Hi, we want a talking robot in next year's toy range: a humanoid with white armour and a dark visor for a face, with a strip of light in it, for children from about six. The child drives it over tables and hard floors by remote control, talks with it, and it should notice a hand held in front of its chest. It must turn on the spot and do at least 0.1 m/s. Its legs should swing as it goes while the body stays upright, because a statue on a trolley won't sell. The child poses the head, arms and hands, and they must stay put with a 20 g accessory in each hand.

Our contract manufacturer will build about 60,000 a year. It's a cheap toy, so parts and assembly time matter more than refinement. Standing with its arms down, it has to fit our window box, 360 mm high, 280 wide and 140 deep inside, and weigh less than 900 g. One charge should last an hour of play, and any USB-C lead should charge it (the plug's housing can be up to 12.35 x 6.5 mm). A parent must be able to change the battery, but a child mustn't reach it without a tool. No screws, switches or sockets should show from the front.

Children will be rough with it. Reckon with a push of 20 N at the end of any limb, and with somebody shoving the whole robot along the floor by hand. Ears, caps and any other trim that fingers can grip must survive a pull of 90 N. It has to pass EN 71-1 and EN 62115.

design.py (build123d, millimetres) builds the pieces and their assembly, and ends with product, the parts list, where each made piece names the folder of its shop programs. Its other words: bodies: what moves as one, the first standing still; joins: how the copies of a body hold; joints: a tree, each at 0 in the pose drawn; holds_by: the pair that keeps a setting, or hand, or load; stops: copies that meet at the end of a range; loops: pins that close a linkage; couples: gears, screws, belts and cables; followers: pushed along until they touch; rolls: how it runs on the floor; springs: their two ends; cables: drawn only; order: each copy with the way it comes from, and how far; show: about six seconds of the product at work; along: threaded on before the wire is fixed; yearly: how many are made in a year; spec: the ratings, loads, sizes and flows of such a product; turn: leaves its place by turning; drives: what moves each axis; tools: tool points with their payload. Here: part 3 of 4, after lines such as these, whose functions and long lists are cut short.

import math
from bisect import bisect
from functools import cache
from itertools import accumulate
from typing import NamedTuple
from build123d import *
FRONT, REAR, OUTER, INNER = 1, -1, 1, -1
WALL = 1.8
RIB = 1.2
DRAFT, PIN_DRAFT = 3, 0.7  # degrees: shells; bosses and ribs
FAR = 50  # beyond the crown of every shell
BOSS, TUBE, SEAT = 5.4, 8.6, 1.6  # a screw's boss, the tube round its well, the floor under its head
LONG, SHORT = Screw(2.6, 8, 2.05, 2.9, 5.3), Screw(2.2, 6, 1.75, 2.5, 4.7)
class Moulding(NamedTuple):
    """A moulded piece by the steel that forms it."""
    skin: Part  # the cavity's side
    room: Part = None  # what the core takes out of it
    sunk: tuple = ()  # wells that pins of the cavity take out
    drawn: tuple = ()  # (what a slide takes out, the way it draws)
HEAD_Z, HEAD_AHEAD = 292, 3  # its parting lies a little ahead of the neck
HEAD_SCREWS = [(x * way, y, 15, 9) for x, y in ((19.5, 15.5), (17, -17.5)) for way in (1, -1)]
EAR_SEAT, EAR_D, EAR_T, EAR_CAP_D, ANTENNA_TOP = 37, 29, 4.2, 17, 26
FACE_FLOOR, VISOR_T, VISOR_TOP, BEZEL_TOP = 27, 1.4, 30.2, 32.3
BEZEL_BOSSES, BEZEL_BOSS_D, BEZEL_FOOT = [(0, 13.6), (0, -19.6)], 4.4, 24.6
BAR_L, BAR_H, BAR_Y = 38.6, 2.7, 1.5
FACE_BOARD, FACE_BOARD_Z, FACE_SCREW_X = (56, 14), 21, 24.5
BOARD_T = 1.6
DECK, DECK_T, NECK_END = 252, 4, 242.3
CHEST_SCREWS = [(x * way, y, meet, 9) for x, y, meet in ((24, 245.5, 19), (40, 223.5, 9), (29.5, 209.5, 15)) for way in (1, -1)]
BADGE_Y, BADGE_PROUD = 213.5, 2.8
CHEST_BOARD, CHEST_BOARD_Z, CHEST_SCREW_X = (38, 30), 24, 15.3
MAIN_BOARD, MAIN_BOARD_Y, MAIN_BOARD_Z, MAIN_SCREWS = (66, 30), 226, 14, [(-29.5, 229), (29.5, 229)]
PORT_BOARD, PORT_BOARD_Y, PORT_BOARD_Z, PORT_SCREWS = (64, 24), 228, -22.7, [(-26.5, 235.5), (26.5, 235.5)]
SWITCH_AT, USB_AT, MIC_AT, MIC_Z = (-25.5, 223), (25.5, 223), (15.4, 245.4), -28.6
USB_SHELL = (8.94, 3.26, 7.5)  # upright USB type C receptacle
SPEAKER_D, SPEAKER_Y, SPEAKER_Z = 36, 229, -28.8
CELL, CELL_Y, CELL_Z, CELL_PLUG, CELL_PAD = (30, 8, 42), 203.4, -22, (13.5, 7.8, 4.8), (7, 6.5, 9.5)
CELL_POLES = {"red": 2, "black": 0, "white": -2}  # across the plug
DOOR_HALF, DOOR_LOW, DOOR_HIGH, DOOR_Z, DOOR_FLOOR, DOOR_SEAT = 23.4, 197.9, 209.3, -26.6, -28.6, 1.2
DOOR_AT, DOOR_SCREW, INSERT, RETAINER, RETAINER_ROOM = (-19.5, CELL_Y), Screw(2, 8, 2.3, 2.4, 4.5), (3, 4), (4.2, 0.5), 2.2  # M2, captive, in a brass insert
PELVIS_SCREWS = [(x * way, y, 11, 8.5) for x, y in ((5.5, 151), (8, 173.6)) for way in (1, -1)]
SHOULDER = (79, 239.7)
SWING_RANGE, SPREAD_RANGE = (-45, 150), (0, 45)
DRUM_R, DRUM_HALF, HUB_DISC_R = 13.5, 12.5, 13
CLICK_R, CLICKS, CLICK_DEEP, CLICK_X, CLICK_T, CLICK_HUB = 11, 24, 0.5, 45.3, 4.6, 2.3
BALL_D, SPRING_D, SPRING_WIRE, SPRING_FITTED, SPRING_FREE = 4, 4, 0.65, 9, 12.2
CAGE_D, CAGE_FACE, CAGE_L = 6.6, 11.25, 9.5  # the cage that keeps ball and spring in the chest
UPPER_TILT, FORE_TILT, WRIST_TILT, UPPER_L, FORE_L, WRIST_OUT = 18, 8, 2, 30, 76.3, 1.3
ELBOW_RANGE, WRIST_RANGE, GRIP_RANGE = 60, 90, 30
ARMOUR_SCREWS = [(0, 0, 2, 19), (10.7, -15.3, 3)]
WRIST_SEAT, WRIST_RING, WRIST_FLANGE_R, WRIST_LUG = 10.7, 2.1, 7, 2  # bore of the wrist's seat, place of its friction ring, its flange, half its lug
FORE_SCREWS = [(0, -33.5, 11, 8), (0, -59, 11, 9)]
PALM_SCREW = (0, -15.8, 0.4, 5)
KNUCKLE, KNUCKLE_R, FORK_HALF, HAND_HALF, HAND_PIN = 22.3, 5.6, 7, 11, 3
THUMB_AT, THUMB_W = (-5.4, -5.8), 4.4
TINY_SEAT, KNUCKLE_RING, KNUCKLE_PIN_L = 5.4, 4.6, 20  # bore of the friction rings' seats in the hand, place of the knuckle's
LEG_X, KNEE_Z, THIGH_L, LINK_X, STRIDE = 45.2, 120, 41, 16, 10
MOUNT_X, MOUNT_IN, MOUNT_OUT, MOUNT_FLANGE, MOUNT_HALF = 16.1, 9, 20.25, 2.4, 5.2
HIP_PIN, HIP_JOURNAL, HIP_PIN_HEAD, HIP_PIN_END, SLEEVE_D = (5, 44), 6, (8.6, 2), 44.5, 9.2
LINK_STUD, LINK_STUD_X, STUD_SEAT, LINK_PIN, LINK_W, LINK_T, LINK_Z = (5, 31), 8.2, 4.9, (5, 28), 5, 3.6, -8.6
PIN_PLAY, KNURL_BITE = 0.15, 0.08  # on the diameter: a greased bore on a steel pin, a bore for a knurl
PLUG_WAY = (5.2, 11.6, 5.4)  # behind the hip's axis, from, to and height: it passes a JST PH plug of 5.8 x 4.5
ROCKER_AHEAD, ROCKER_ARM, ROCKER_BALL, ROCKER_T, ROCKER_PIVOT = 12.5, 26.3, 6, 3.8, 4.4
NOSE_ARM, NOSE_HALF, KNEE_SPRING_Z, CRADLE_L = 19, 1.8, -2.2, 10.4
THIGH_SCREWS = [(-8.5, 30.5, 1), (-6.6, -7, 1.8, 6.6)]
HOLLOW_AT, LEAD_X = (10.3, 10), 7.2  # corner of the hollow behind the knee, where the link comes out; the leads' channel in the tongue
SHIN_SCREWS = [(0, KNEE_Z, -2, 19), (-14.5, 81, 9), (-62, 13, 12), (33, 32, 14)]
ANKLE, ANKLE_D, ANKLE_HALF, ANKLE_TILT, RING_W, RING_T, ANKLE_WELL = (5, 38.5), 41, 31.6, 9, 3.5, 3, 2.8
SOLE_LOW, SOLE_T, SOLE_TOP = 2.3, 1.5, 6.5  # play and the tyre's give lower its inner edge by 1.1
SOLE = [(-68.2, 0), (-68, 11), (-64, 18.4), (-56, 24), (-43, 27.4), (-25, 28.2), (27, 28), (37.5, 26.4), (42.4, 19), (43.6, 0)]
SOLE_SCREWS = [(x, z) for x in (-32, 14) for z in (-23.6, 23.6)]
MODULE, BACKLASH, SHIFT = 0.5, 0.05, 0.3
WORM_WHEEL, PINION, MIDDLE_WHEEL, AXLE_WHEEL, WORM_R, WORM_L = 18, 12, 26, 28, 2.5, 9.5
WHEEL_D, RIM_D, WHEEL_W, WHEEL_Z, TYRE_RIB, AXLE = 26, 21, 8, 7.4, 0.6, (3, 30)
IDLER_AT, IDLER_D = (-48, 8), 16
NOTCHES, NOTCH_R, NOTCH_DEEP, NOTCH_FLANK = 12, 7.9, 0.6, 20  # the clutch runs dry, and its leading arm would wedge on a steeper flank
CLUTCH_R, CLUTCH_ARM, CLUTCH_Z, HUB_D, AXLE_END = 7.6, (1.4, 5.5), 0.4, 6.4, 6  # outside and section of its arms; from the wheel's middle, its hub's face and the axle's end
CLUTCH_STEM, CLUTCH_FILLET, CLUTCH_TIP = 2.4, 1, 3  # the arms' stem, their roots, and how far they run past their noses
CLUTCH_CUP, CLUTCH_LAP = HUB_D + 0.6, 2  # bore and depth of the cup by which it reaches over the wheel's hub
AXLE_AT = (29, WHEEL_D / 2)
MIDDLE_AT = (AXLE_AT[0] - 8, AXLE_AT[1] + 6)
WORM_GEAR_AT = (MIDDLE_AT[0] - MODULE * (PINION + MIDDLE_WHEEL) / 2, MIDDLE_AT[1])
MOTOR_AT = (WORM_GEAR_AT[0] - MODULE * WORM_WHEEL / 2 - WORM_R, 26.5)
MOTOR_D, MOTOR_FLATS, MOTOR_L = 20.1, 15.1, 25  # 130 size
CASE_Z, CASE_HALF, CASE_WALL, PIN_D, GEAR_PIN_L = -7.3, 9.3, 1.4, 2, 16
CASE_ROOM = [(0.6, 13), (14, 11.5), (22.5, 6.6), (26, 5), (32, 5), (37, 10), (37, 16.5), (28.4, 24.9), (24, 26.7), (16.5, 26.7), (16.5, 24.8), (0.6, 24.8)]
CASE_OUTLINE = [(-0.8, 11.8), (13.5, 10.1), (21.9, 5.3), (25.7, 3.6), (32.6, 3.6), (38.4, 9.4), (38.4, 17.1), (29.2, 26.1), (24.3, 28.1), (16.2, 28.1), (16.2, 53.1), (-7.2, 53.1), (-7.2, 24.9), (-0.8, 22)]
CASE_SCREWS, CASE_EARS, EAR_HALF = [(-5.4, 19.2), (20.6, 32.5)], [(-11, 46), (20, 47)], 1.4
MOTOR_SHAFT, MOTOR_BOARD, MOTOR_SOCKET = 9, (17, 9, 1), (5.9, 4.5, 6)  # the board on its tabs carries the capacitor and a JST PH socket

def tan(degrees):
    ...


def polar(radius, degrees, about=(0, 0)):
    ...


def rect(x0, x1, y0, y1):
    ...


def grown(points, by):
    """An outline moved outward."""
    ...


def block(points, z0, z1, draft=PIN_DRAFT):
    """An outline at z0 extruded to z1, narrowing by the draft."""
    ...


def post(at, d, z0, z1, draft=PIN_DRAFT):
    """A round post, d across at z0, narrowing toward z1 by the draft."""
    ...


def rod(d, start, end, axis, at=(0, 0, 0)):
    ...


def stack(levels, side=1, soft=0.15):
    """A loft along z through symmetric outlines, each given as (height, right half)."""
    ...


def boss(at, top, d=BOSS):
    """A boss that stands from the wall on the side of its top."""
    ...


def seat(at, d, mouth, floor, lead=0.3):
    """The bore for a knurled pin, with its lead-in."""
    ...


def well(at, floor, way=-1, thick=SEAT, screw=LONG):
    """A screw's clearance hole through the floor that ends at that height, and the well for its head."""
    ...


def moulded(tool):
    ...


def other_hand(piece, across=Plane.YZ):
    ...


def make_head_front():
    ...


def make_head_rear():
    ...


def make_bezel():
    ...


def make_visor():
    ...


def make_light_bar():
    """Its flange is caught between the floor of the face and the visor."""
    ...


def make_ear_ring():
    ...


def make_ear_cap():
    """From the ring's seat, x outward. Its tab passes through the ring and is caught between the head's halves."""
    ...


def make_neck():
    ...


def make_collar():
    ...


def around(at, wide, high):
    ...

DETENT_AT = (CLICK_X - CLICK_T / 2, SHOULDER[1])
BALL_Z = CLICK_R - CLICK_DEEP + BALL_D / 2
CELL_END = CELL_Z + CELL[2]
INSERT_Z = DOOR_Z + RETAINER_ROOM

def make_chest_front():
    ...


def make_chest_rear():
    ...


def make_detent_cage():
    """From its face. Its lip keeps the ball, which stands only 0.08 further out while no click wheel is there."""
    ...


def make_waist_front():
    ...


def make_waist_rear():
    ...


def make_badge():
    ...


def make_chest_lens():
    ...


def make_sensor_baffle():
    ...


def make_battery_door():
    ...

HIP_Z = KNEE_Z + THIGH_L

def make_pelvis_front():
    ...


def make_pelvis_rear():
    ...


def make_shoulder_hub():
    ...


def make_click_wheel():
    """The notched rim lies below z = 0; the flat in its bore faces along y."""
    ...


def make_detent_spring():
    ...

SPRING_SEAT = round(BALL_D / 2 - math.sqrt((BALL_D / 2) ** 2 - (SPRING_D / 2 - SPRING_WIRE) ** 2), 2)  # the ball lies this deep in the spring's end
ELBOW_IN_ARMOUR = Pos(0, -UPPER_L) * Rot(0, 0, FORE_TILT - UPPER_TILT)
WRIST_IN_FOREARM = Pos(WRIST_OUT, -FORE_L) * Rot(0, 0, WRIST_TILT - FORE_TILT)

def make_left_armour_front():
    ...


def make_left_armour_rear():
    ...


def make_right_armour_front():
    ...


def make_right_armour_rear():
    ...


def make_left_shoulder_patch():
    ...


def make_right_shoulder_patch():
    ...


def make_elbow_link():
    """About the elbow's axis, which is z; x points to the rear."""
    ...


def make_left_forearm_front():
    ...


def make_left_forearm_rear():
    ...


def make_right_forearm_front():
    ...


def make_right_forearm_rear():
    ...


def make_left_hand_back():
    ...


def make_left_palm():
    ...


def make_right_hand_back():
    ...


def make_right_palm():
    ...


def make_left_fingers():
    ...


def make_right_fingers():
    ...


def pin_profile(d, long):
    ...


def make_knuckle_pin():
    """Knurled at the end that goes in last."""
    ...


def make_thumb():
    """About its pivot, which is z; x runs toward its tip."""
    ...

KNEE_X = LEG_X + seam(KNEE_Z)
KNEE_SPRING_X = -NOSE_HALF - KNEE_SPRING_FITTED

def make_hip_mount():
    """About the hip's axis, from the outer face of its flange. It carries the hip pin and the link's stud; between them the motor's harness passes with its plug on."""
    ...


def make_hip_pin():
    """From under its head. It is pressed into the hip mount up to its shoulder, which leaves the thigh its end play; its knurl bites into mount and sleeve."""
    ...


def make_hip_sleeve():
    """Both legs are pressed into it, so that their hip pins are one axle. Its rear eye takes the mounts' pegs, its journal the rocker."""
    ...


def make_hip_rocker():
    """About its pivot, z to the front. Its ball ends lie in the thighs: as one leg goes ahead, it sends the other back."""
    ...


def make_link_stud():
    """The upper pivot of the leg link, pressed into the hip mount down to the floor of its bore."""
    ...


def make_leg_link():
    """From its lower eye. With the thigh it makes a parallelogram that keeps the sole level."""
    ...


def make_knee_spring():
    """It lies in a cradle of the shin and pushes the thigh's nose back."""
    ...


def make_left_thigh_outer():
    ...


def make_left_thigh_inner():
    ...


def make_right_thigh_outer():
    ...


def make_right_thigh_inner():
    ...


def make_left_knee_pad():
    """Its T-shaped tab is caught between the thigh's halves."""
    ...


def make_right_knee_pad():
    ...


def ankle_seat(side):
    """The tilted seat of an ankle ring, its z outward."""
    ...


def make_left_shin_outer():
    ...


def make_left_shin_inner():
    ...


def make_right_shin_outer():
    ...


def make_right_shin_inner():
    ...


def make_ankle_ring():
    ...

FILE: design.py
@cache
def ankle_disc_tool():
    """Its rim holds the ring down; one screw draws it on from inside the boot."""
    r, spigot = ANKLE_D / 2 - RING_W - 0.45, ANKLE_D / 2 - RING_W - 1.95  # room round it for the scar of the gate
    with BuildPart() as disc:
        with BuildSketch(Plane.XZ):
            with BuildLine():
                Polyline((r, 2.3), (r, 1), (spigot, 1), (spigot, 0.2), (spigot - 1.2, 0.2), (spigot - 1.3, 1), (2.6, 1), (2.5, -ANKLE_WELL), (0, -ANKLE_WELL), (0, 3.6), (4, 3.55), (4.4, 3.2))
                ThreePointArc((4.4, 3.2), (0.6 * r, 2.93), (r, 2.3))
            make_face()
        revolve(axis=Axis.Z)
    return Moulding(disc.part, post((0, 0), SHORT.pilot, -ANKLE_WELL - 0.5, 2.1, 0.6))


def make_ankle_disc():
    return moulded(ankle_disc_tool())


@cache
def sole_tool():
    """From its rim: x to the rear, y outward, z down; its underside."""
    outline = lambda by: [(x, y) if y else (x, 0) for x, y in grown([*SOLE, *((x, -y) for x, y in SOLE[-2:0:-1])], -by)[:len(SOLE)]]
    plate = lambda *levels: stack([(z, [(abs(y) if k % (len(SOLE) - 1) else 0, -x) for k, (x, y) in enumerate(outline(by))]) for z, by in levels], soft=0.33).moved(Rot(0, 0, 90))
    deep = SOLE_TOP - SOLE_LOW
    with BuildPart() as skin:
        add(plate((0, 0), (deep - 1, 0.15), (deep, 1)))
    with BuildPart() as room:
        add(plate((-1, 1.4), (deep - SOLE_T, 1.7)))
        add([post(at, TUBE - 0.8, -2, deep, -PIN_DRAFT) for at in SOLE_SCREWS], mode=Mode.SUBTRACT)
        add([block(rect(x - 0.5, x + 0.5, -30, 30), 0.8, deep, -1) for x in (-22, -2)], mode=Mode.SUBTRACT)  # ribs
        add(block(around((IDLER_AT[0], 0), 6.6, 64), -0.5, 1.8, 2))  # clear of the idler's bosses
        add(block(around((AXLE_AT[0], CASE_Z), 10, 2 * CASE_HALF + 3), 1, deep - SOLE_T + 0.4, 2))  # and of the gear case
        add([block(around((x, WHEEL_Z), long, WHEEL_W + 1.6), 1, deep + 1, 0) for x, long in ((AXLE_AT[0], 20), (IDLER_AT[0], 15.4))])
    return Moulding(skin.part, room.part, tuple(well(at, 0, 1) for at in SOLE_SCREWS))


def make_left_sole():
    return moulded(sole_tool())


def make_right_sole():
    return other_hand(make_left_sole(), Plane.XZ)


# ---- Wheel drive
GEAR_HUBS = {WORM_GEAR_AT: (-1.4, 5.5), MIDDLE_AT: (-2, 5), AXLE_AT: (-5.5, 5.5)}  # from and to, across the case


@cache
def gear_case_tool(side):
    inside = MOTOR_FLATS / 2 + 0.1
    x, y = MOTOR_AT
    with BuildPart() as skin:
        add(block(CASE_OUTLINE, 0, side * CASE_HALF, 1))
        add([post(at, 7.6, 0, side * EAR_HALF, 0) for at in CASE_EARS] + [block(around(((at[0] + x) / 2, at[1]), abs(at[0] - x), 7.6), 0, side * EAR_HALF, 0) for at in CASE_EARS])
        add([post(at, 7 if side > 0 else 5.8, 0, side * (SEAT if side > 0 else 6), 1) for at in CASE_SCREWS])
        add([block(around((x + way * 2.7, y + way * 1.7), 5.4, 8.6), 0, side * EAR_HALF, 0) for (x, y), way in zip(CASE_SCREWS, (1, -1))])  # webs
        add([post(at, LONG.clear, -2, 2, 0) for at in CASE_EARS] + [post(at, SHORT.clear, -2, 2, 0) for at in CASE_SCREWS if side > 0], mode=Mode.SUBTRACT)
    with BuildPart() as room:
        add(block(CASE_ROOM, -side, side * (CASE_HALF - CASE_WALL), 1))
        add(block(rect(x - MOTOR_D / 2 - 0.1, x + MOTOR_D / 2 + 0.1, y - 0.15, y + MOTOR_L + 0.15), -side * 1.2, side * inside, 0.7))
        add([rod(6.3, y - 3, y + 1, "y", (x, 0, 0)), block(rect(x - 8, x + 8, y + MOTOR_L - 1, y + MOTOR_L + 4), -side * 1.4, side * 3.3, 2)])
        add([boss(at, hub[side > 0] + side * 0.15, 5.4 if at == AXLE_AT else 4.6) for at, hub in GEAR_HUBS.items()], mode=Mode.SUBTRACT)
        add([post(at, PIN_D + 0.04, 0, side * (GEAR_PIN_L / 2 + 0.1), 0) for at in (WORM_GEAR_AT, MIDDLE_AT)] + [post(AXLE_AT, AXLE[0] + PIN_PLAY, 0, side * FAR, 0)])
        if side < 0:
            add([post(at, SHORT.pilot, 0.5, -7, 0.6) for at in CASE_SCREWS])
    return Moulding(skin.part, room.part)


def make_gear_case():
    return moulded(gear_case_tool(-1))


def make_gear_case_lid():
    return moulded(gear_case_tool(1))


def teeth(count, shift=0):
    """An involute gear's outline, with a tooth on +x."""
    pitch, angle = MODULE * count / 2, math.radians(20)
    base, root, tip = pitch * math.cos(angle), pitch + MODULE * (shift - 1.25), pitch + MODULE * (shift + 1)
    involute = lambda r: math.tan(math.acos(min(base / r, 1))) - math.acos(min(base / r, 1))
    half = lambda r: math.degrees((MODULE * (math.pi / 2 + 2 * shift * math.tan(angle)) - BACKLASH) / (2 * pitch) + involute(pitch) - involute(r))
    radii, edges = (root, (root + tip) / 2, tip), []
    for middle in (k * 360 / count for k in range(count)):
        rising, falling = [polar(r, middle - half(r)) for r in radii], [polar(r, middle + half(r)) for r in radii[::-1]]
        edges += [Edge.make_three_point_arc(*rising), Edge.make_line(rising[-1], falling[0]), Edge.make_three_point_arc(*falling),
                  Edge.make_line(falling[-1], polar(root, middle + 360 / count - half(root)))]
    return Face(Wire(edges))


def gear(bore, *stages):
    with BuildPart() as wheel:
        for outline, z0, z1 in stages:
            extrude(outline.moved(Pos(0, 0, z0)), z1 - z0, dir=(0, 0, 1))
        Cylinder(bore / 2, 30, mode=Mode.SUBTRACT)
    return wheel.part


def make_worm_gear():
    low, high = GEAR_HUBS[WORM_GEAR_AT]
    return gear(PIN_D + 0.15, (teeth(WORM_WHEEL), low, -low), (teeth(PINION, SHIFT), -low, high))


def make_middle_gear():
    low, high = GEAR_HUBS[MIDDLE_AT]
    return gear(PIN_D + 0.15, (teeth(PINION, SHIFT), low, -low), (teeth(MIDDLE_WHEEL, -SHIFT), -low, high))


def make_axle_gear():
    return gear(AXLE[0] - 0.08, (teeth(AXLE_WHEEL, -SHIFT), -1.6, 1.6), (Face(Wire.make_circle(2.6)), *GEAR_HUBS[AXLE_AT]))


@cache
def worm_tool():
    """One start, right-handed, along x from its middle; there the thread's gap faces +y. The motor's shaft bottoms in its bore."""
    lead, tip, root = math.pi * MODULE, WORM_R + MODULE, WORM_R - 1.25 * MODULE
    gap = lambda r: lead / 4 + BACKLASH + (r - WORM_R) * tan(20)
    with BuildPart() as groove:
        with BuildSketch(Plane.XZ):
            Polygon((root, -gap(root)), (tip + 0.1, -gap(tip + 0.1)), (tip + 0.1, gap(tip + 0.1)), (root, gap(root)), align=None)
        sweep(path=Edge.make_helix(lead, lead, WORM_R), is_frenet=True)
    with BuildPart() as blank:
        Cylinder(tip, WORM_L, rotation=(0, 0, 37))
        for k in range(-4, 4):
            add(groove.part.moved(Pos(0, 0, k * lead)), mode=Mode.SUBTRACT, clean=False)
    with BuildPart() as worm:
        add(blank.part.moved(Location(Plane((0, 0, 0), (0, 1, 0), (1, 0, 0)))), clean=False)
    return Moulding(worm.part, drawn=((rod(PIN_D - 0.04, MOTOR_AT[1] - MOTOR_SHAFT - WORM_GEAR_AT[1], 30, "x"), "+X"),))


def make_worm():
    return moulded(worm_tool())


AXLE_KNURLS = ((5, 13.5), (24.6, 29.3))


def make_axle():
    """Knurled under its gear and its clutch."""
    with BuildPart() as axle:
        with BuildSketch(Plane.XZ):
            Polygon(*pin_profile(*AXLE), align=None)
        revolve(axis=Axis.Z)
    return axle.part


def make_idler():
    """Its hard tread skids sideways when the robot spins, yet grips enough to hold the course in a stride."""
    half, r, bore, hub = WHEEL_W / 2, IDLER_D / 2, PIN_D / 2 + 0.1, 2.7
    with BuildPart() as idler:
        with BuildSketch(Plane.XZ):
            Polygon(*both_faces([(bore, 0), (bore, half - 0.3), (bore + 0.3, half), (hub, half), (hub + 0.1, 0.9), (r - 1.9, 0.9), (r - 1.8, half), (r - 0.5, half), (r - 0.2, half - 0.5), (r, 0)]), align=None)
        revolve(axis=Axis.Z)
    return idler.part


def tyre_rib(r, high):
    return [(r - 1, -1.3), (r + high - 0.05, -0.9), (r + high, 0), (r + high - 0.05, 0.9), (r - 1, 1.3)]


def both_faces(half):
    return [*half, *((r, -z) for r, z in half[-2:0:-1])]


def notch(degrees, less=0):
    """The corners of a notch in the wheel's rim, or with less of the clutch's nose that lies in it."""
    root, floor = NOTCH_R + NOTCH_DEEP - less, 0.25
    half = lambda r: math.degrees((floor + (root - r) / tan(NOTCH_FLANK)) / r)
    return [polar(r, degrees + way * half(r)) for r, way in ((NOTCH_R - 8 * less, -1), (root, -1), (root, 1), (NOTCH_R - 8 * less, 1))]


@cache
def wheel_tool():
    """It runs on the axle between gear case and clutch; a rib round its rim keeps the tyre on."""
    half, r, bore, hub = WHEEL_W / 2, RIM_D / 2, (AXLE[0] + PIN_PLAY) / 2, CASE_Z + CASE_HALF + 0.2 - WHEEL_Z
    with BuildPart() as skin:
        with BuildSketch(Plane.XZ):
            Polygon((bore + 0.3, hub), (HUB_D / 2, hub), (HUB_D / 2 + 0.05, -half), (r - 0.4, -half), (r - 0.08, 0.5 - half), (r, 0), (r - 0.08, half - 0.5), (r - 0.4, half), (bore, half), (bore, hub + 0.3), align=None)
            Polygon(*tyre_rib(r, TYRE_RIB), align=None)
        revolve(axis=Axis.Z)
    with BuildPart() as room:
        add(block(grown([p for k in range(NOTCHES) for p in notch(k * 360 / NOTCHES)], -0.03), WALL - half, half + 1, -0.6))
        add(post((0, 0), HUB_D, CLUTCH_Z - 0.15, -half, -1), mode=Mode.SUBTRACT)
    return Moulding(skin.part, room.part)


def make_wheel():
    return moulded(wheel_tool())


@cache
def clutch_tool():
    """From its hub's face. It is pressed on until the axle bottoms in its hub. Its two arms lie slack in the wheel's notches, and spring in by 0.55 when it slips."""
    (thick, wide), deep = CLUTCH_ARM, AXLE_END - CLUTCH_Z
    with BuildPart() as clutch:
        with BuildSketch(Plane.XY.offset(-CLUTCH_LAP)) as arms:
            Circle(CLUTCH_R)
            Circle(CLUTCH_R - thick, mode=Mode.SUBTRACT)
            with Locations((0, CLUTCH_R + CLUTCH_TIP)):
                Rectangle(3 * CLUTCH_R, 2 * CLUTCH_R, mode=Mode.SUBTRACT)
            with Locations((0, (thick / 2 - CLUTCH_R) / 2)):
                Rectangle(CLUTCH_STEM, CLUTCH_R - thick / 2)
            fillet(arms.vertices().sort_by(Axis.Y)[:2], CLUTCH_FILLET)
            for degrees in (0, 180):
                Polygon(*notch(degrees, 0.05), align=None)
        extrude(amount=wide)
        draft(clutch.faces().filter_by(Axis.Z, reverse=True), Plane.XY.offset(-CLUTCH_LAP), 0.5)
        add(post((0, 0), CLUTCH_CUP + 2 * RIB, -CLUTCH_LAP, RIB))
        add(post((0, 0), HUB_D + 0.2, 0, deep + 1.4))
    return Moulding(clutch.part, seat((0, 0), AXLE[0], 0, deep) + post((0, 0), CLUTCH_CUP, 0, -CLUTCH_LAP - 1, -1))


def make_clutch():
    return moulded(clutch_tool())


def make_tyre():
    """Stretched onto the wheel by 4%."""
    half = WHEEL_W / 2 - 0.3
    with BuildPart() as tyre:
        with BuildSketch(Plane.XZ):
            with BuildLine():
                Polyline((WHEEL_D / 2 - 0.5, half), (RIM_D / 2 - 0.4, half), (RIM_D / 2 - 0.45, 0), (RIM_D / 2 - 0.4, -half), (WHEEL_D / 2 - 0.5, -half))
                ThreePointArc((WHEEL_D / 2 - 0.5, -half), (WHEEL_D / 2, 0), (WHEEL_D / 2 - 0.5, half))
            make_face()
            Polygon(*tyre_rib(RIM_D / 2 - 0.42, TYRE_RIB), align=None, mode=Mode.SUBTRACT)
        revolve(axis=Axis.Z)
    return tyre.part

# ---- Boards, bare, from their underside
def board(size, holes, cut_outs=()):
    with BuildPart() as plate:
        with BuildSketch():
            RectangleRounded(*size, 1.5)
            for points in cut_outs:
                Polygon(*points, align=None, mode=Mode.SUBTRACT)
            with Locations(*holes):
                Circle(SHORT.clear / 2, mode=Mode.SUBTRACT)
        extrude(amount=BOARD_T)
    return plate.part


FACE_HOLES = [(way * FACE_SCREW_X, 0) for way in (-1, 1)]
CHEST_HOLES = [(way * CHEST_SCREW_X, 0) for way in (-1, 1)]
MAIN_HOLES = [(x, y - MAIN_BOARD_Y) for x, y in MAIN_SCREWS]
PORT_HOLES = [(x, y - PORT_BOARD_Y) for x, y in PORT_SCREWS]
MAIN_CORNERS = [[(way * 24, -16), (way * 24, -11), (way * 26, -9), (way * 34, -9), (way * 34, -16)] for way in (-1, 1)]  # clear of the chest's screw tubes
PORT_CORNERS = [[(way * 25, -13), (way * 33, -8), (way * 33, -13)] for way in (-1, 1)]  # clear of the waist
SWITCH_ON_BOARD, USB_ON_BOARD = [(-x, y - PORT_BOARD_Y) for x, y in (SWITCH_AT, USB_AT)]  # its parts face the rear
SWITCH_PINS, SWITCH_LEGS = (-2, 0, 2), (-4.1, 4.1)
MAIN_PLUGS = {"power": (-27.3, -4.4), "left": (-19.5, -11), "right": (19.5, -11), "face": (-18.3, 10.2), "chest": (-27.4, 10.2), "speaker": (27.8, -4.6), "microphone": (27.5, 10.2)}
PORT_PLUGS = {"cell": (-13.5, -7.5), "power": (13.5, -7.5)}  # on the underside, as on the two light boards
FACE_PLUG, CHEST_PLUG = (0, -1.5), (0, 8.5)
XH_PITCH = 2.5  # JST XH, the plugs of cell and power


def make_face_board():
    return board(FACE_BOARD, FACE_HOLES)


def make_chest_board():
    return board(CHEST_BOARD, CHEST_HOLES)


def make_main_board():
    return board(MAIN_BOARD, MAIN_HOLES, MAIN_CORNERS)


def make_port_board():
    with BuildPart() as plate:
        add(board(PORT_BOARD, PORT_HOLES, PORT_CORNERS))
        for places, d in ((SWITCH_PINS, 0.9), (SWITCH_LEGS, 1.5)):
            with Locations(*[(SWITCH_ON_BOARD[0] + x, SWITCH_ON_BOARD[1]) for x in places]):
                Cylinder(d / 2, 3 * BOARD_T, mode=Mode.SUBTRACT)
    return plate.part


# ---- Bought parts
UP, DOWN = (Align.CENTER, Align.CENTER, Align.MIN), (Align.CENTER, Align.CENTER, Align.MAX)


def make_screw(d, long):
    head, high = 0.95 * d, 0.83 * d
    with BuildPart() as screw:
        with BuildSketch(Plane.XZ):
            Polygon((0, -long), (0.1 * d, -long), (d / 2, 0.8 * d - long), (d / 2, 0), (head, 0), (head, 0.58 * high), (0.67 * head, high), (0, high), align=None)
        revolve(axis=Axis.Z)
        with BuildSketch(Plane.XY.offset(high)):  # cross recess
            Rectangle(d, 0.6)
            Rectangle(0.6, d)
        extrude(amount=-high / 2, mode=Mode.SUBTRACT)
    return screw.part


def make_door_screw():
    """ISO 7045, cross recess."""
    d, long = DOOR_SCREW[:2]
    with BuildPart() as screw:
        with BuildSketch(Plane.XZ):
            Polygon((0, -long), (0.375 * d, -long), (d / 2, 0.12 * d - long), (d / 2, 0), (d, 0), (d, 0.36 * d), (0.6 * d, 0.8 * d), (0, 0.8 * d), align=None)
        revolve(axis=Axis.Z)
        with BuildSketch(Plane.XY.offset(0.8 * d)):
            Rectangle(d, 0.5)
            Rectangle(0.5, d)
        extrude(amount=-0.4 * d, mode=Mode.SUBTRACT)
    return screw.part


def make_ring(outer, long):
    """The door screw's insert or its retaining washer, from its outer face."""
    with BuildPart() as ring:
        with BuildSketch():
            Circle(outer / 2)
            Circle(DOOR_SCREW.d / 2, mode=Mode.SUBTRACT)
        extrude(amount=-long)
    return ring.part


def make_dowel(d, long):
    with BuildPart() as pin:
        Cylinder(d / 2, long, align=UP)
        chamfer(pin.edges().filter_by(GeomType.CIRCLE), d / 10)
    return pin.part


def make_o_ring(bore, cord):
    with BuildPart() as ring:
        Torus((bore + cord) / 2, cord / 2)
    return ring.part


def make_ball():
    with BuildPart() as ball:
        Sphere(BALL_D / 2)
    return ball.part


def make_motor():
    """From its front face; the shaft points to +z."""
    with BuildPart() as motor:
        for shrink, top, long in ((0, 0, MOTOR_L - 5), (1, 5 - MOTOR_L, 5)):  # steel can, end cap
            with BuildSketch(Plane.XY.offset(top)):
                Circle((MOTOR_D - shrink) / 2)
                Rectangle(MOTOR_D + 1, MOTOR_FLATS - shrink, mode=Mode.INTERSECT)
            extrude(amount=-long)
        fillet(motor.faces().sort_by(Axis.Z)[-1].edges(), 0.9)
        Cylinder(3.05, 1.6, align=UP)
        Cylinder(PIN_D / 2 + 0.02, 5.2, mode=Mode.SUBTRACT)
        with Locations((0, 0, -MOTOR_L)):
            Cylinder(3.05, 1.5, align=DOWN)
            with Locations((-MOTOR_TABS, 0), (MOTOR_TABS, 0)):
                Box(0.4, 2, 3, align=DOWN)
        with Locations((0, 0, -MOTOR_L - 2)):
            Box(*MOTOR_BOARD, align=DOWN)
        with Locations((0, 0, -MOTOR_L - 2 - MOTOR_BOARD[2])):
            Box(*MOTOR_SOCKET, align=DOWN)
            with Locations((0, 3.4)):
                Box(2, 1.25, 1, align=DOWN)  # suppression capacitor
            with Locations((0, 0, -1.5)):
                Box(MOTOR_SOCKET[0] - 1, MOTOR_SOCKET[1] - 1, MOTOR_SOCKET[2], align=DOWN, mode=Mode.SUBTRACT)
            with Locations((-1, 0), (1, 0)):
                Box(0.5, 0.5, MOTOR_SOCKET[2] - 1, align=DOWN)
    return motor.part


MOTOR_TABS = 6.6


def make_motor_shaft():
    with BuildPart() as shaft:
        with Locations((0, 0, -2.5)):
            Cylinder(PIN_D / 2, MOTOR_SHAFT + 2.5, align=UP)
        chamfer(shaft.edges().group_by(Axis.Z)[-1], 0.2)
    return shaft.part


def make_cell():
    """Along z from its far end; the taped protection board is its last 4 mm."""
    wide, thick, long = CELL
    with BuildPart() as cell:
        Box(wide, thick, long - 4, align=UP)
        fillet(cell.edges().filter_by(Axis.Z), 0.3 * thick)
        Box(wide - 1.5, thick * 0.8, long, align=UP)
    return cell.part


def make_cell_plug():
    """Plug and socket, mated, along x."""
    long, wide, thick = CELL_PLUG
    with BuildPart() as plug:
        Box(long, wide - 1.2, thick - 1.2)
        with Locations((1.5, 0)):
            Box(long - 3, wide, thick)
        with Locations(*[(way * long / 2, y) for way in (1, -1) for y in CELL_POLES.values()]):
            Box(1, 1.4, 1.6, mode=Mode.SUBTRACT)  # mouths of the crimped contacts
    return plug.part


def make_cell_pad():
    """As the door squeezes it against the cell, by 31%."""
    with BuildPart() as pad:
        Box(*CELL_PAD[:2], CELL_Z - DOOR_FLOOR, align=UP)
    return pad.part


def make_speaker():
    """From the front of its rim; the sound goes to +z."""
    r = SPEAKER_D / 2
    with BuildPart() as speaker:
        with BuildSketch(Plane.XZ):  # gasket, basket, magnet cup, cone and dome
            Polygon((r - 2.4, 0), (r, 0), (r, -1.2), (r - 2.7, -1.2), (14.9, -3.5), (8, -3.5), (8, -5), (7.5, -5.5), (0, -5.5), (0, -0.7), (3, -1.05), (5.8, -2.15), (12.3, -0.45), (r - 2.4, -0.45), align=None)
        revolve(axis=Axis.Z)
        with Locations((0, -11.25, -3.5)):
            Box(6, 5.9, 0.7, align=DOWN)  # terminals
    return speaker.part


def make_microphone():
    with BuildPart() as capsule:
        Cylinder(3, 2.7, align=UP)
        fillet(capsule.edges().group_by(Axis.Z)[-1], 0.25)
        with Locations((-1.27, 0), (1.27, 0)):
            Cylinder(0.65, 0.2, align=DOWN)
    return capsule.part


def make_usb_socket():
    """USB type C: its mouth is 8.34 x 2.56 and 6.2 deep. Its four legs and their slots in the board are left out."""
    wide, thick, high = USB_SHELL
    with BuildPart() as socket:
        with BuildSketch():
            SlotOverall(wide, thick)
        extrude(amount=high)
        with BuildSketch(Plane.XY.offset(high)):
            SlotOverall(8.34, 2.56)
        extrude(amount=-6.2, mode=Mode.SUBTRACT)
        Box(6.69, 0.7, high - 1.75, align=UP)  # tongue
    return socket.part


def make_switch():
    with BuildPart() as switch:
        Box(8.2, 4, 4.5, align=UP)
        with Locations((0, 0, 0.8)):
            Box(8.6, 4.4, 3.7, align=UP)  # steel frame
        with Locations((0, 0, 4.5)):
            Box(4.2, 1.7, 2, mode=Mode.SUBTRACT)
        with Locations(*[(x, 0, -1.2) for x in SWITCH_PINS]):
            Box(0.6, 0.4, 4)
        with Locations(*[(x, 0, -1) for x in SWITCH_LEGS]):
            Box(0.3, 1.1, 4)
    return switch.part


def make_switch_lever():
    with BuildPart() as lever:
        with Locations((-1, 0, 3.55)):
            Box(2, 1.5, 4.95, align=UP)
    return lever.part


# ---- Places: z up, the face looks along -y, the robot's left is +x
def across(place, flip="x"):
    """The place of a piece's mirror image on the right side; flip names the axis of the piece that is mirrored."""
    frame, other = Plane(place), lambda v: Vector(-v.X, v.Y, v.Z)
    return Location(Plane(other(frame.origin), other(frame.x_dir) * (-1 if flip == "x" else 1), other(frame.z_dir) * (-1 if flip == "z" else 1)))


def pair(*places, flip="x"):
    return [*places, *(across(place, flip) for place in places)]


def shell_screws(place, screws):
    return [place * Pos(x, y, meet - SEAT) * OVER for x, y, meet, *_ in screws]


def meshed(phase, count, at, mate_count, mate_at):
    """The angle at which a gear stands in its mate's gaps."""
    line = math.degrees(math.atan2(mate_at[1] - at[1], mate_at[0] - at[0]))
    return line + 180 + 180 / mate_count - (phase - line) * count / mate_count


OVER, QUARTER, SIDEWAYS = Rot(0, 180, 0), Rot(0, 90, 0), Location(Plane.YZ)
TRUNK = Location(Plane.XZ)
HEAD = TRUNK * Pos(0, HEAD_Z, HEAD_AHEAD)
FACE_PCB = HEAD * Pos(0, BAR_Y, FACE_BOARD_Z - BOARD_T)
CHEST_PCB = TRUNK * Pos(0, BADGE_Y, CHEST_BOARD_Z)
MAIN_PCB = TRUNK * Pos(0, MAIN_BOARD_Y, MAIN_BOARD_Z) * OVER
PORT_PCB = TRUNK * Pos(0, PORT_BOARD_Y, PORT_BOARD_Z + BOARD_T) * OVER
SWITCH = PORT_PCB * Pos(*SWITCH_ON_BOARD, BOARD_T)
SPEAKER = TRUNK * Pos(0, SPEAKER_Y, SPEAKER_Z) * OVER
MICROPHONE = TRUNK * Pos(*MIC_AT, MIC_Z + 2.7) * OVER
BATTERY = TRUNK * Pos(0, CELL_Y, CELL_END) * OVER
BATTERY_PLUG = TRUNK * Pos(4.5, CELL_Y, DOOR_FLOOR + CELL_PLUG[2] / 2 + 0.1)
HUB = TRUNK * Pos(*SHOULDER)
BALL = TRUNK * Pos(*DETENT_AT, BALL_Z)
SPRING = BALL * Pos(0, 0, BALL_D / 2 - SPRING_SEAT)
UPPER = HUB * Rot(0, 0, UPPER_TILT)
FORE = UPPER * ELBOW_IN_ARMOUR
ELBOW = FORE * QUARTER
HAND = FORE * WRIST_IN_FOREARM * QUARTER
FINGERS = HAND * Location(Plane((0, -KNUCKLE, 0), (-1, 0, 0), (0, -1, 0)))
THUMB_PIVOT = HAND * Pos(*THUMB_AT) * QUARTER
HIP = Pos(MOUNT_X, 0, HIP_Z) * SIDEWAYS
ROCKER = TRUNK * Pos(0, HIP_Z, ROCKER_AHEAD)
KNEE = Pos(KNEE_X, 0, KNEE_Z) * SIDEWAYS
KNEE_SPRING = KNEE * Pos(KNEE_SPRING_X, -NOSE_ARM, KNEE_SPRING_Z) * QUARTER
LEG = Pos(LEG_X, 0, 0) * SIDEWAYS
FOOT = LEG * Pos(0, SOLE_TOP) * Rot(90, 0, 0)
ANKLES = [LEG * ankle_seat(side) for side in (INNER, OUTER)]
WHEEL, IDLER = LEG * Pos(*AXLE_AT, WHEEL_Z), LEG * Pos(*IDLER_AT, WHEEL_Z)
CASES = [Pos(way * (LEG_X + CASE_Z), 0, 0) * SIDEWAYS for way in (1, -1)]  # both lids face the robot's left
MOTORS = [case * Pos(*MOTOR_AT) * Rot(90, 0, 0) for case in CASES]
WORM_IN_CASE = Location(Plane((MOTOR_AT[0], WORM_GEAR_AT[1], 0), (0, 1, 0), (0, 0, -1)))
MIDDLE_PHASE = meshed(0, PINION, WORM_GEAR_AT, MIDDLE_WHEEL, MIDDLE_AT)
AXLE_PHASE = meshed(MIDDLE_PHASE, PINION, MIDDLE_AT, AXLE_WHEEL, AXLE_AT)

if __name__ == "__main__":
    long_screw, short_screw, gear_pin = make_screw(LONG.d, LONG.long), make_screw(SHORT.d, SHORT.long), make_dowel(PIN_D, GEAR_PIN_L)
    tiny_ring = make_o_ring(HAND_PIN, 1.5)

    def copies(piece, places):
        return [place * piece for place in places]

    assembly = Compound(children=[
        TRUNK * make_chest_front(),  # Chest front
        TRUNK * make_chest_rear(),  # Chest rear
        TRUNK * make_waist_front(),  # Waist front
        TRUNK * make_waist_rear(),  # Waist rear
        TRUNK * make_pelvis_front(),  # Pelvis front
        TRUNK * make_pelvis_rear(),  # Pelvis rear
        TRUNK * make_badge(),  # Badge
        TRUNK * make_chest_lens(),  # Chest lens
        TRUNK * make_sensor_baffle(),  # Sensor baffle
        TRUNK * make_battery_door(),  # Battery door
        CHEST_PCB * make_chest_board(),  # Chest board
        MAIN_PCB * make_main_board(),  # Main board
        PORT_PCB * make_port_board(),  # Port board
        SWITCH * make_switch(),  # Switch
        SWITCH * make_switch_lever(),  # Switch lever
        PORT_PCB * Pos(*USB_ON_BOARD, BOARD_T) * make_usb_socket(),  # USB socket
        SPEAKER * make_speaker(),  # Speaker
        MICROPHONE * make_microphone(),  # Microphone
        BATTERY * make_cell(),  # Cell
        BATTERY_PLUG * make_cell_plug(),  # Cell plug
        TRUNK * Pos(-11, CELL_Y, DOOR_FLOOR) * make_cell_pad(),  # Cell pad
        *copies(long_screw, shell_screws(TRUNK, CHEST_SCREWS)),  # Chest screw
        *copies(long_screw, shell_screws(TRUNK, PELVIS_SCREWS)),  # Pelvis screw
        TRUNK * Pos(*DOOR_AT, DOOR_Z - DOOR_SEAT) * OVER * make_door_screw(),  # Door screw
        TRUNK * Pos(*DOOR_AT, INSERT_Z - RETAINER[1] - 0.1) * OVER * make_ring(*RETAINER),  # Door screw retainer
        TRUNK * Pos(*DOOR_AT, INSERT_Z) * OVER * make_ring(*INSERT),  # Door insert
        *copies(short_screw, [board * Pos(*at) * OVER for board, holes in ((FACE_PCB, FACE_HOLES), (CHEST_PCB, CHEST_HOLES), (PORT_PCB, PORT_HOLES)) for at in holes]),  # Board screw
        *copies(short_screw, [MAIN_PCB * Pos(*at, BOARD_T) for at in MAIN_HOLES]),  # Board screw
        HEAD * make_head_front(),  # Head front
        HEAD * make_head_rear(),  # Head rear
        HEAD * Pos(0, 0, FACE_FLOOR + VISOR_T) * make_bezel(),  # Bezel
        HEAD * Pos(0, 0, FACE_FLOOR) * make_visor(),  # Visor
        HEAD * Pos(0, 0, FACE_FLOOR) * make_light_bar(),  # Light bar
        FACE_PCB * make_face_board(),  # Face board
        *copies(make_ear_ring(), pair(HEAD * Pos(EAR_SEAT, 0) * QUARTER)),  # Ear ring
        *copies(make_ear_cap(), pair(HEAD * Pos(EAR_SEAT, 0), flip="z")),  # Ear cap
        TRUNK * Pos(0, DECK) * QUARTER * make_neck(),  # Neck
        Pos(0, 0, DECK + 0.1) * make_collar(),  # Collar
        Pos(0, 0, DECK - DECK_T / 2) * make_o_ring(10, 2),  # Neck ring
        *copies(long_screw, shell_screws(HEAD, HEAD_SCREWS)),  # Head screw
        *copies(short_screw, shell_screws(HEAD, [(*at, BEZEL_FOOT) for at in BEZEL_BOSSES])),  # Bezel screw
        *copies(make_shoulder_hub(), pair(HUB, flip="z")),  # Shoulder hub
        *copies(make_click_wheel(), pair(TRUNK * Pos(CLICK_X - CLICK_T, SHOULDER[1]) * Rot(0, -90, 0))),  # Click wheel
        *copies(make_ball(), pair(BALL)),  # Detent ball
        *copies(make_detent_spring(), pair(SPRING)),  # Detent spring
        *copies(make_detent_cage(), pair(TRUNK * Pos(*DETENT_AT, CAGE_FACE))),  # Detent cage
        *copies(make_o_ring(9, 2), pair(*(HUB * Pos(0, 0, side * (DRUM_HALF - 1.2)) for side in (FRONT, REAR)))),  # Shoulder ring
        UPPER * make_left_armour_front(),  # Left armour front
        UPPER * make_left_armour_rear(),  # Left armour rear
        UPPER * make_left_shoulder_patch(),  # Left shoulder patch
        across(UPPER) * make_right_armour_front(),  # Right armour front
        across(UPPER) * make_right_armour_rear(),  # Right armour rear
        across(UPPER) * make_right_shoulder_patch(),  # Right shoulder patch
        *copies(long_screw, pair(*shell_screws(UPPER, ARMOUR_SCREWS))),  # Armour screw
        *copies(make_elbow_link(), pair(ELBOW, flip="z")),  # Elbow link
        *copies(make_o_ring(6, 1.5), pair(*(ELBOW * Pos(0, 0, way * 14.1) for way in (1, -1)))),  # Elbow ring
        FORE * make_left_forearm_front(),  # Left forearm front
        FORE * make_left_forearm_rear(),  # Left forearm rear
        across(FORE) * make_right_forearm_front(),  # Right forearm front
        across(FORE) * make_right_forearm_rear(),  # Right forearm rear
        *copies(long_screw, pair(*shell_screws(FORE, FORE_SCREWS))),  # Forearm screw
        *copies(make_o_ring(8, 1.5), pair(HAND * Pos(0, WRIST_RING) * Rot(90, 0, 0))),  # Wrist ring
        HAND * make_left_hand_back(),  # Left hand back
        HAND * make_left_palm(),  # Left palm
        FINGERS * make_left_fingers(),  # Left fingers
        across(HAND, "z") * make_right_hand_back(),  # Right hand back
        across(HAND, "z") * make_right_palm(),  # Right palm
        across(FINGERS) * make_right_fingers(),  # Right fingers
        *copies(make_thumb(), pair(THUMB_PIVOT, flip="z")),  # Thumb
        *copies(make_knuckle_pin(), pair(FINGERS * Pos(0.3 - HAND_HALF, 0) * QUARTER)),  # Knuckle pin
        *copies(tiny_ring, pair(HAND * Pos(KNUCKLE_RING, -KNUCKLE) * QUARTER)),  # Knuckle ring
        *copies(tiny_ring, pair(THUMB_PIVOT * Pos(0, 0, THUMB_W / 2 + 0.75))),  # Thumb ring
        *copies(short_screw, pair(*shell_screws(HAND, [PALM_SCREW]))),  # Hand screw
        *copies(make_hip_mount(), pair(HIP, flip="y")),  # Hip mount
        *copies(make_hip_pin(), pair(HIP * Pos(0, 0, HIP_PIN_END - MOUNT_X))),  # Hip pin
        Pos(0, 0, HIP_Z) * SIDEWAYS * make_hip_sleeve(),  # Hip sleeve
        ROCKER * make_hip_rocker(),  # Hip rocker
        *copies(make_link_stud(), pair(HIP * Pos(LINK_X, 0, LINK_STUD_X - MOUNT_X))),  # Link stud
        *copies(make_leg_link(), pair(KNEE * Pos(LINK_X, 0, LINK_Z))),  # Leg link
        *copies(make_dowel(*LINK_PIN), pair(KNEE * Pos(LINK_X, 0, -LINK_PIN[1] / 2))),  # Link pin
        *copies(make_knee_spring(), pair(KNEE_SPRING)),  # Knee spring
        KNEE * make_left_thigh_outer(),  # Left thigh outer
        KNEE * make_left_thigh_inner(),  # Left thigh inner
        KNEE * make_left_knee_pad(),  # Left knee pad
        across(KNEE, "z") * make_right_thigh_outer(),  # Right thigh outer
        across(KNEE, "z") * make_right_thigh_inner(),  # Right thigh inner
        across(KNEE, "z") * make_right_knee_pad(),  # Right knee pad
        *copies(long_screw, pair(*shell_screws(KNEE, THIGH_SCREWS))),  # Thigh screw
        LEG * make_left_shin_outer(),  # Left shin outer
        LEG * make_left_shin_inner(),  # Left shin inner
        FOOT * make_left_sole(),  # Left sole
        across(LEG, "z") * make_right_shin_outer(),  # Right shin outer
        across(LEG, "z") * make_right_shin_inner(),  # Right shin inner
        across(FOOT, "y") * make_right_sole(),  # Right sole
        *copies(long_screw, pair(*shell_screws(LEG, SHIN_SCREWS))),  # Shin screw
        *copies(long_screw, pair(*(FOOT * Pos(*at, SEAT) for at in SOLE_SCREWS))),  # Sole screw
        *copies(make_ankle_ring(), pair(*ANKLES)),  # Ankle ring
        *copies(make_ankle_disc(), pair(*ANKLES)),  # Ankle disc
        *copies(short_screw, pair(*(ankle * Pos(0, 0, -ANKLE_WELL - SEAT) * OVER for ankle in ANKLES))),  # Ankle screw
        *copies(make_gear_case(), CASES),  # Gear case
        *copies(make_gear_case_lid(), CASES),  # Gear case lid
        *copies(short_screw, [case * Pos(*at, SEAT) for case in CASES for at in CASE_SCREWS]),  # Lid screw
        *copies(long_screw, pair(*(CASES[0] * Pos(*at, EAR_HALF) for at in CASE_EARS))),  # Drive screw
        *copies(make_motor(), MOTORS),  # Motor
        *copies(make_motor_shaft(), MOTORS),  # Motor shaft
        *copies(make_worm(), [case * WORM_IN_CASE for case in CASES]),  # Worm
        *copies(make_worm_gear(), [case * Pos(*WORM_GEAR_AT) for case in CASES]),  # Worm gear
        *copies(make_middle_gear(), [case * Pos(*MIDDLE_AT) * Rot(0, 0, MIDDLE_PHASE) for case in CASES]),  # Middle gear
        *copies(make_axle_gear(), [case * Pos(*AXLE_AT) * Rot(0, 0, AXLE_PHASE) for case in CASES]),  # Axle gear
        *copies(gear_pin, [case * Pos(*at, -GEAR_PIN_L / 2) for case in CASES for at in (WORM_GEAR_AT, MIDDLE_AT)]),  # Gear pin
        *copies(make_axle(), pair(WHEEL * Pos(0, 0, AXLE_END - AXLE[1]))),  # Axle
        *copies(make_clutch(), pair(WHEEL * Pos(0, 0, CLUTCH_Z))),  # Clutch
        *copies(make_wheel(), pair(WHEEL)),  # Wheel
        *copies(make_tyre(), pair(WHEEL)),  # Tyre
        *copies(make_idler(), pair(IDLER)),  # Idler
        *copies(gear_pin, pair(IDLER * Pos(0, 0, -GEAR_PIN_L / 2))),  # Idler pin
    ])


# ---- The product
def spot(place, *at, way=1):
    """A point of a place on the left (way 1) or the right side (-1)."""
    x, y, z = (place * Pos(*at)).position if at else place.position
    return [round(way * x, 3), round(y, 3), round(z, 3)]


def line(place, *along, way=1):
    x, y, z = (place * Pos(*along)).position - place.position
    return [round(way * x, 5), round(y, 5), round(z, 5)]


def axis(place, *along, way=1):
    """An axis about which both sides turn alike."""
    return [way * v for v in line(place, *along, way=way)]


def one(*names):
    return [f"{name}-1" for name in names]


def nth(k, *names, each=1):
    """The copies that belong to the left (k = 1) or the right side (2)."""
    return [f"{name}-{(k - 1) * each + n + 1}" for name in names for n in range(each)]


def put(copies, side=None, travel=60):
    return {"put": [copies] if isinstance(copies, str) else copies} | ({"from": side, "travel": travel} if side else {})


def made(material, finish, *names):
    return {name: {"folder": name.lower().replace(" ", "_"), "material": material, "finish": finish} for name in names}


def handed(*names):
    return [f"{side} {name}" for name in names for side in ("Left", "Right")]


def bought(size, *names, **more):
    return {name: {"bought": size, **more} for name in names}


SIDES = (("left", "Left", 1, 1), ("right", "Right", 2, -1))
AHEAD, BEHIND, ABOVE, BELOW = [0, -1, 0], [0, 1, 0], [0, 0, 1], [0, 0, -1]
WHITE, DARK, CYAN = "#f1f0f3 plastic", "#363638 plastic", "#19d3e0 plastic"
MOTOR_NAME, SWITCH_NAME = "small brushed DC motor 130, 3.7 V, 13000 rpm, with knurled shaft, suppression capacitor and 2-pole socket", "slide switch SPDT, 8.6 x 4.4, 2 mm travel, lever 4"
ROCK = math.ceil(math.degrees(math.asin(ROCKER_AHEAD / ROCKER_ARM * math.sin(math.radians(STRIDE)))))
RATIO = WORM_WHEEL * MIDDLE_WHEEL * AXLE_WHEEL / PINION ** 2
MOTOR_TORQUE, MOTOR_PEAK, MOTOR_RPM = 0.0007, 0.0016, 10500  # N m at 0.45 A and at the 0.9 A to which the driver limits it; speed under load
GEAR_EFFICIENCY = 0.4  # worm 0.45, each spur stage 0.95


def arm_bodies(s, S, k, way):
    return {f"{s} shoulder": nth(k, "Shoulder hub", "Click wheel") + nth(k, "Shoulder ring", each=2),
            f"{s} detent": nth(k, "Detent ball"),
            f"{s} upper arm": one(f"{S} armour front", f"{S} armour rear", f"{S} shoulder patch") + nth(k, "Armour screw", each=2),
            f"{s} forearm": one(f"{S} forearm front", f"{S} forearm rear") + nth(k, "Elbow link") + nth(k, "Elbow ring", "Forearm screw", each=2),
            f"{s} hand": one(f"{S} hand back", f"{S} palm") + nth(k, "Hand screw", "Wrist ring", "Knuckle ring"),
            f"{s} fingers": one(f"{S} fingers") + nth(k, "Knuckle pin"),
            f"{s} thumb": nth(k, "Thumb", "Thumb ring")}


def leg_bodies(s, S, k, way):
    return {f"{s} thigh": one(f"{S} thigh outer", f"{S} thigh inner", f"{S} knee pad") + nth(k, "Thigh screw", each=2),
            f"{s} link": nth(k, "Leg link"),
            f"{s} shin": one(f"{S} shin outer", f"{S} shin inner", f"{S} sole") + nth(k, "Gear case", "Gear case lid", "Motor", "Idler pin", "Link pin", "Knee spring") + nth(k, "Shin screw", each=len(SHIN_SCREWS))
            + nth(k, "Sole screw", each=4) + nth(k, "Ankle ring", "Ankle disc", "Ankle screw", "Lid screw", "Drive screw", "Gear pin", each=2),
            f"{s} rotor": nth(k, "Motor shaft", "Worm"),
            f"{s} worm gear": nth(k, "Worm gear"),
            f"{s} middle gear": nth(k, "Middle gear"),
            f"{s} wheel": nth(k, "Axle", "Axle gear", "Clutch", "Wheel", "Tyre"),  # the clutch slips only when the wheel is forced
            f"{s} idler": nth(k, "Idler")}


def joins(s, S, k, way):
    return [[f"{S} shoulder patch-1", f"{S} armour front-1", "glue"], [f"Knuckle pin-{k}", f"{S} fingers-1", "press"], [*nth(k, "Hip pin", "Hip mount"), "press"], [*nth(k, "Link stud", "Hip mount"), "press"],
            [f"Hip pin-{k}", "Hip sleeve-1", "press"], [f"Detent cage-{k}", "Chest front-1", "press"],
            [*nth(k, "Worm", "Motor shaft"), "press"], [*nth(k, "Axle gear", "Axle"), "press"], [*nth(k, "Clutch", "Axle"), "press"],
            [*nth(k, "Tyre", "Wheel"), "press"]]  # the tyre is stretched on, over the wheel's rib


def joints(s, S, k, way):
    def hinge(name, on, moves, place, along, span=None, held=None):
        return ({"name": f"{s} {name}", "type": "hinge", "on": on if on == "trunk" else f"{s} {on}", "moves": f"{s} {moves}", "at": spot(place, way=way), "axis": axis(place, *along, way=way)}
                | ({"range": list(span)} if span else {}) | ({"holds_by": held} if held else {}))

    stride, case = (-STRIDE, STRIDE), CASES[0]
    return [hinge("swing", "trunk", "shoulder", HUB, (-1, 0, 0), SWING_RANGE, nth(k, "Detent ball", "Click wheel")),
            {"name": f"{s} detent", "type": "slide", "on": "trunk", "moves": f"{s} detent", "at": spot(BALL, way=way), "axis": AHEAD, "range": [0, CLICK_DEEP + 0.1]},
            hinge("spread", "shoulder", "upper arm", HUB, (0, 0, 1), SPREAD_RANGE, [f"Shoulder ring-{2 * k - 1}", f"{S} armour front-1"]),
            hinge("elbow", "upper arm", "forearm", FORE, (-1, 0, 0), (0, ELBOW_RANGE), [f"Elbow ring-{2 * k - 1}", f"{S} armour front-1"]),
            hinge("wrist", "forearm", "hand", HAND, (0, 1, 0), (-WRIST_RANGE, WRIST_RANGE), [f"Wrist ring-{k}", f"{S} forearm front-1"]),
            hinge("fingers", "hand", "fingers", FINGERS, (1, 0, 0), (0, GRIP_RANGE), nth(k, "Knuckle ring", "Knuckle pin")),
            hinge("thumb", "hand", "thumb", THUMB_PIVOT, (0, 0, -1), (0, GRIP_RANGE), [f"Thumb ring-{k}", f"{S} hand back-1"]),
            hinge("hip", "trunk", "thigh", HIP, (0, 0, -1), stride, "load"),  # the wheels push the boots ahead in turn
            hinge("knee", "thigh", "shin", KNEE, (0, 0, 1), stride),
            hinge("link", "trunk", "link", KNEE * Pos(LINK_X, THIGH_L, LINK_Z + LINK_T / 2), (0, 0, -1), stride),
            hinge("wheel", "shin", "wheel", WHEEL, (0, 0, 1)),
            hinge("middle gear", "shin", "middle gear", case * Pos(*MIDDLE_AT), (0, 0, 1)),
            hinge("worm gear", "shin", "worm gear", case * Pos(*WORM_GEAR_AT), (0, 0, 1)),
            hinge("rotor", "shin", "rotor", MOTORS[0], (0, 0, -way)),
            hinge("idler", "shin", "idler", IDLER, (0, 0, 1))]


def stops(s, S, k, way):
    ends = [("swing", SWING_RANGE, f"Shoulder hub-{k}", ["Chest front"] * 2),
            ("spread", SPREAD_RANGE, f"Shoulder hub-{k}", [f"{S} armour front"] * 2),
            ("elbow", (0, ELBOW_RANGE), f"Elbow link-{k}", [f"{S} armour front", f"{S} armour rear"]),
            ("wrist", (-WRIST_RANGE, WRIST_RANGE), f"{S} hand back-1", [f"{S} forearm front", f"{S} forearm rear"]),
            ("fingers", (0, GRIP_RANGE), f"{S} fingers-1", [f"{S} hand back", f"{S} palm"]),
            ("thumb", (0, GRIP_RANGE), f"Thumb-{k}", [f"{S} palm"] * 2),
            ("hip", (-STRIDE, STRIDE), f"Link stud-{k}", [f"{S} thigh inner"] * 2)]
    return [{"joint": f"{s} {joint}", "at": at, "between": [lug, f"{met}-1"]} for joint, span, lug, mates in ends for at, met in zip(span, mates)]


def loops(s, S, k, way):
    return [{"between": [f"{s} link", f"{s} shin"], "at": spot(KNEE, LINK_X, 0, LINK_Z + LINK_T / 2, way=way), "axis": [1, 0, 0]},
            {"between": [f"{s} thigh", "rocker"], "type": "slot", "at": spot(ROCKER, ROCKER_ARM, 0, 0, way=way), "axis": [1, 0, 0],
             "along": [-way * ROCKER_AHEAD, -ROCKER_ARM, 0]}]  # the ball slides between the socket's roof and floor, 0.2 ahead and inward


def gearing(s, S, k, way):
    return [{"follows": f"{s} middle gear", "drive": f"{s} wheel", "ratio": -AXLE_WHEEL / PINION, "between": nth(k, "Middle gear", "Axle gear")},
            {"follows": f"{s} worm gear", "drive": f"{s} middle gear", "ratio": -MIDDLE_WHEEL / PINION, "between": nth(k, "Worm gear", "Middle gear")},
            {"follows": f"{s} rotor", "drive": f"{s} worm gear", "ratio": WORM_WHEEL, "between": nth(k, "Worm", "Worm gear")}]


def leg_steps(s, S, k, way):
    out, inward, lid = [way, 0, 0], [-way, 0, 0], [1, 0, 0]

    def ankle(n, side):
        outward = line(ANKLES[side > 0], 0, 0, 1, way=way)
        return [put(f"Ankle ring-{n}", outward, 20), put(f"Ankle disc-{n}", outward, 20), put(f"Ankle screw-{n}", [-v for v in outward], 40)]

    return [{"group": f"{s} motor", "steps": [put(nth(k, "Motor", "Motor shaft")), put(nth(k, "Worm"), BELOW, 15)]},
            {"group": f"{s} axle", "steps": [put(nth(k, "Axle")), put(nth(k, "Axle gear"), inward, 20)]},
            {"group": f"{s} tyred wheel", "steps": [put(nth(k, "Wheel")), put(nth(k, "Tyre"), out, 15)]},
            {"group": f"{s} drive", "steps": [put(nth(k, "Gear case")), put(nth(k, "Gear pin", each=2), lid, 25), put(f"@{s} axle", lid, 40), put(nth(k, "Worm gear"), lid, 30), put(nth(k, "Middle gear"), lid, 30),
                                              put(f"@{s} motor", lid, 30), put(nth(k, "Gear case lid"), lid, 30), put(nth(k, "Lid screw", each=2), lid, 20), put(f"@{s} tyred wheel", out, 20), put(nth(k, "Clutch"), out, 20)]},
            {"group": f"{s} mount", "steps": [put(nth(k, "Hip mount")), put(nth(k, "Link stud"), out, 20)]},
            {"group": f"{s} thigh", "steps": [put(one(f"{S} thigh inner")), put(f"@{s} mount", inward, 35), put(nth(k, "Hip pin"), out, 50), put(nth(k, "Leg link"), out, 20),
                                              put(one(f"{S} knee pad"), out, 25), put(one(f"{S} thigh outer"), out, 25), put(nth(k, "Thigh screw", each=2), inward, 35)]},
            {"group": f"{s} outer shell", "steps": [put(one(f"{S} shin outer")), *ankle(2 * k, OUTER)]},
            {"group": f"{s} leg", "steps": [put(one(f"{S} shin inner")), *ankle(2 * k - 1, INNER), put(f"@{s} drive", out), put(nth(k, "Drive screw", each=2), out), put(nth(k, "Idler pin"), out, 30), put(nth(k, "Idler"), out, 30),
                                            put(nth(k, "Link pin"), out, 40), put(f"@{s} thigh", out), put(nth(k, "Knee spring"), out, 30), put(f"@{s} outer shell", out), put(nth(k, "Shin screw", each=len(SHIN_SCREWS)), inward),
                                            put(one(f"{S} sole"), BELOW, 15), put(nth(k, "Sole screw", each=4), BELOW, 20)]}]


def arm_steps(s, S, k, way):
    palm, elbow = line(HAND, 0, 0, -1, way=way), line(FORE, 1, 0, 0, way=way)
    return [{"group": f"{s} thumb", "steps": [put(nth(k, "Thumb")), put(nth(k, "Thumb ring"), BEHIND, 8)]},
            {"group": f"{s} hand", "steps": [put(one(f"{S} hand back")), put(f"@{s} thumb", palm, 20), put(nth(k, "Knuckle ring"), palm, 15), put(one(f"{S} palm"), palm, 35), put(nth(k, "Hand screw"), palm, 30),
                                             put(one(f"{S} fingers"), line(HAND, 0, -1, 0, way=way), 20), put(nth(k, "Knuckle pin"), BEHIND, 25), put(nth(k, "Wrist ring"), line(HAND, 0, 1, 0, way=way), 12)]},
            {"group": f"{s} forearm", "steps": [put(one(f"{S} forearm front")), put(f"@{s} hand", BEHIND, 30), put(nth(k, "Elbow link"), BEHIND, 30), put(one(f"{S} forearm rear"), BEHIND, 40), put(nth(k, "Forearm screw", each=2), BEHIND),
                                                put(f"Elbow ring-{2 * k - 1}", elbow, 15), put(f"Elbow ring-{2 * k}", [-v for v in elbow], 15)]},
            {"group": f"{s} hub", "steps": [put(nth(k, "Shoulder hub")), put(f"Shoulder ring-{2 * k - 1}", AHEAD, 10), put(f"Shoulder ring-{2 * k}", BEHIND, 10), put(nth(k, "Click wheel"), [-way, 0, 0], 15)]},
            {"group": f"{s} arm", "steps": [put(one(f"{S} armour front")), put(one(f"{S} shoulder patch"), AHEAD, 15), put(f"@{s} hub", BEHIND, 30), put(f"@{s} forearm", BEHIND, 40),
                                            put(one(f"{S} armour rear"), BEHIND, 40), put(nth(k, "Armour screw", each=2), BEHIND, 45)]}]


def lead(colour, *stations, d=1, way=1):
    """A wire through stations (body, place, point, heading)."""
    return {"d": d, "finish": f"{colour} rubber", "through": [[on, spot(place, *at, way=way), line(place, *heading, way=way)] for on, place, at, heading in stations]}


def plugged(name, across_by=0):
    """The last station of a lead to the main board."""
    x, y = MAIN_PLUGS[name]
    return "trunk", MAIN_PCB, (x + across_by, y, BOARD_T), (0, 0, -1)


def before_plug(name, across_by=0):
    x, y = MAIN_PLUGS[name]
    return "trunk", MAIN_PCB, (x + across_by, y, BOARD_T + 8), (0, 0, -1)

def motor_leads(s, S, k, way):
    """A harness with a plug at each end: from the motor through the channel in the thigh's tongue, the windows of thigh and hip mount, and up beside the cell's bay."""
    shin, thigh, up, inboard, window = f"{s} shin", f"{s} thigh", (0, 1, 0), (0, 0, -1), sum(PLUG_WAY[:2]) / 2
    socket = MOTOR_AT[1] + MOTOR_L + 2 + MOTOR_BOARD[2] + MOTOR_SOCKET[2] - 1
    return [lead(colour, (shin, LEG, (MOTOR_AT[0] + n, socket, CASE_Z), up), (shin, LEG, (MOTOR_AT[0] + 3 + n, 84, -5 + 0.4 * n), (0.1, 1, 0.1)), (thigh, KNEE, (LEAD_X, -16, 0.55 * n - 0.3), up),
                 (thigh, KNEE, (LEAD_X, -8, 0.55 * n - 0.3), up), (thigh, KNEE, (LEAD_X, 8, 0.55 * n - 3), (0, 1, -0.2)), (thigh, KNEE, (window + 0.55 * n, THIGH_L - 8, -10.5), (0, 1, -0.3)),
                 ("trunk", KNEE, (window + 0.55 * n, THIGH_L, -18), inboard), ("trunk", HIP, (window + 0.55 * n, 0, -MOUNT_FLANGE - 1), inboard), ("trunk", TRUNK, (1.5, HIP_Z + 10, -window - 0.55 * n), up),
                 ("trunk", TRUNK, (1.5, 180, -window - 0.55 * n), up), ("trunk", TRUNK, (19.5 + way * n, 198, -3), up), ("trunk", TRUNK, (19.5 + way * n, 210, -1), up),
                 before_plug("left", -way * n), plugged("left", -way * n), way=way)
            for colour, n in (("red", 1), ("black", -1))]
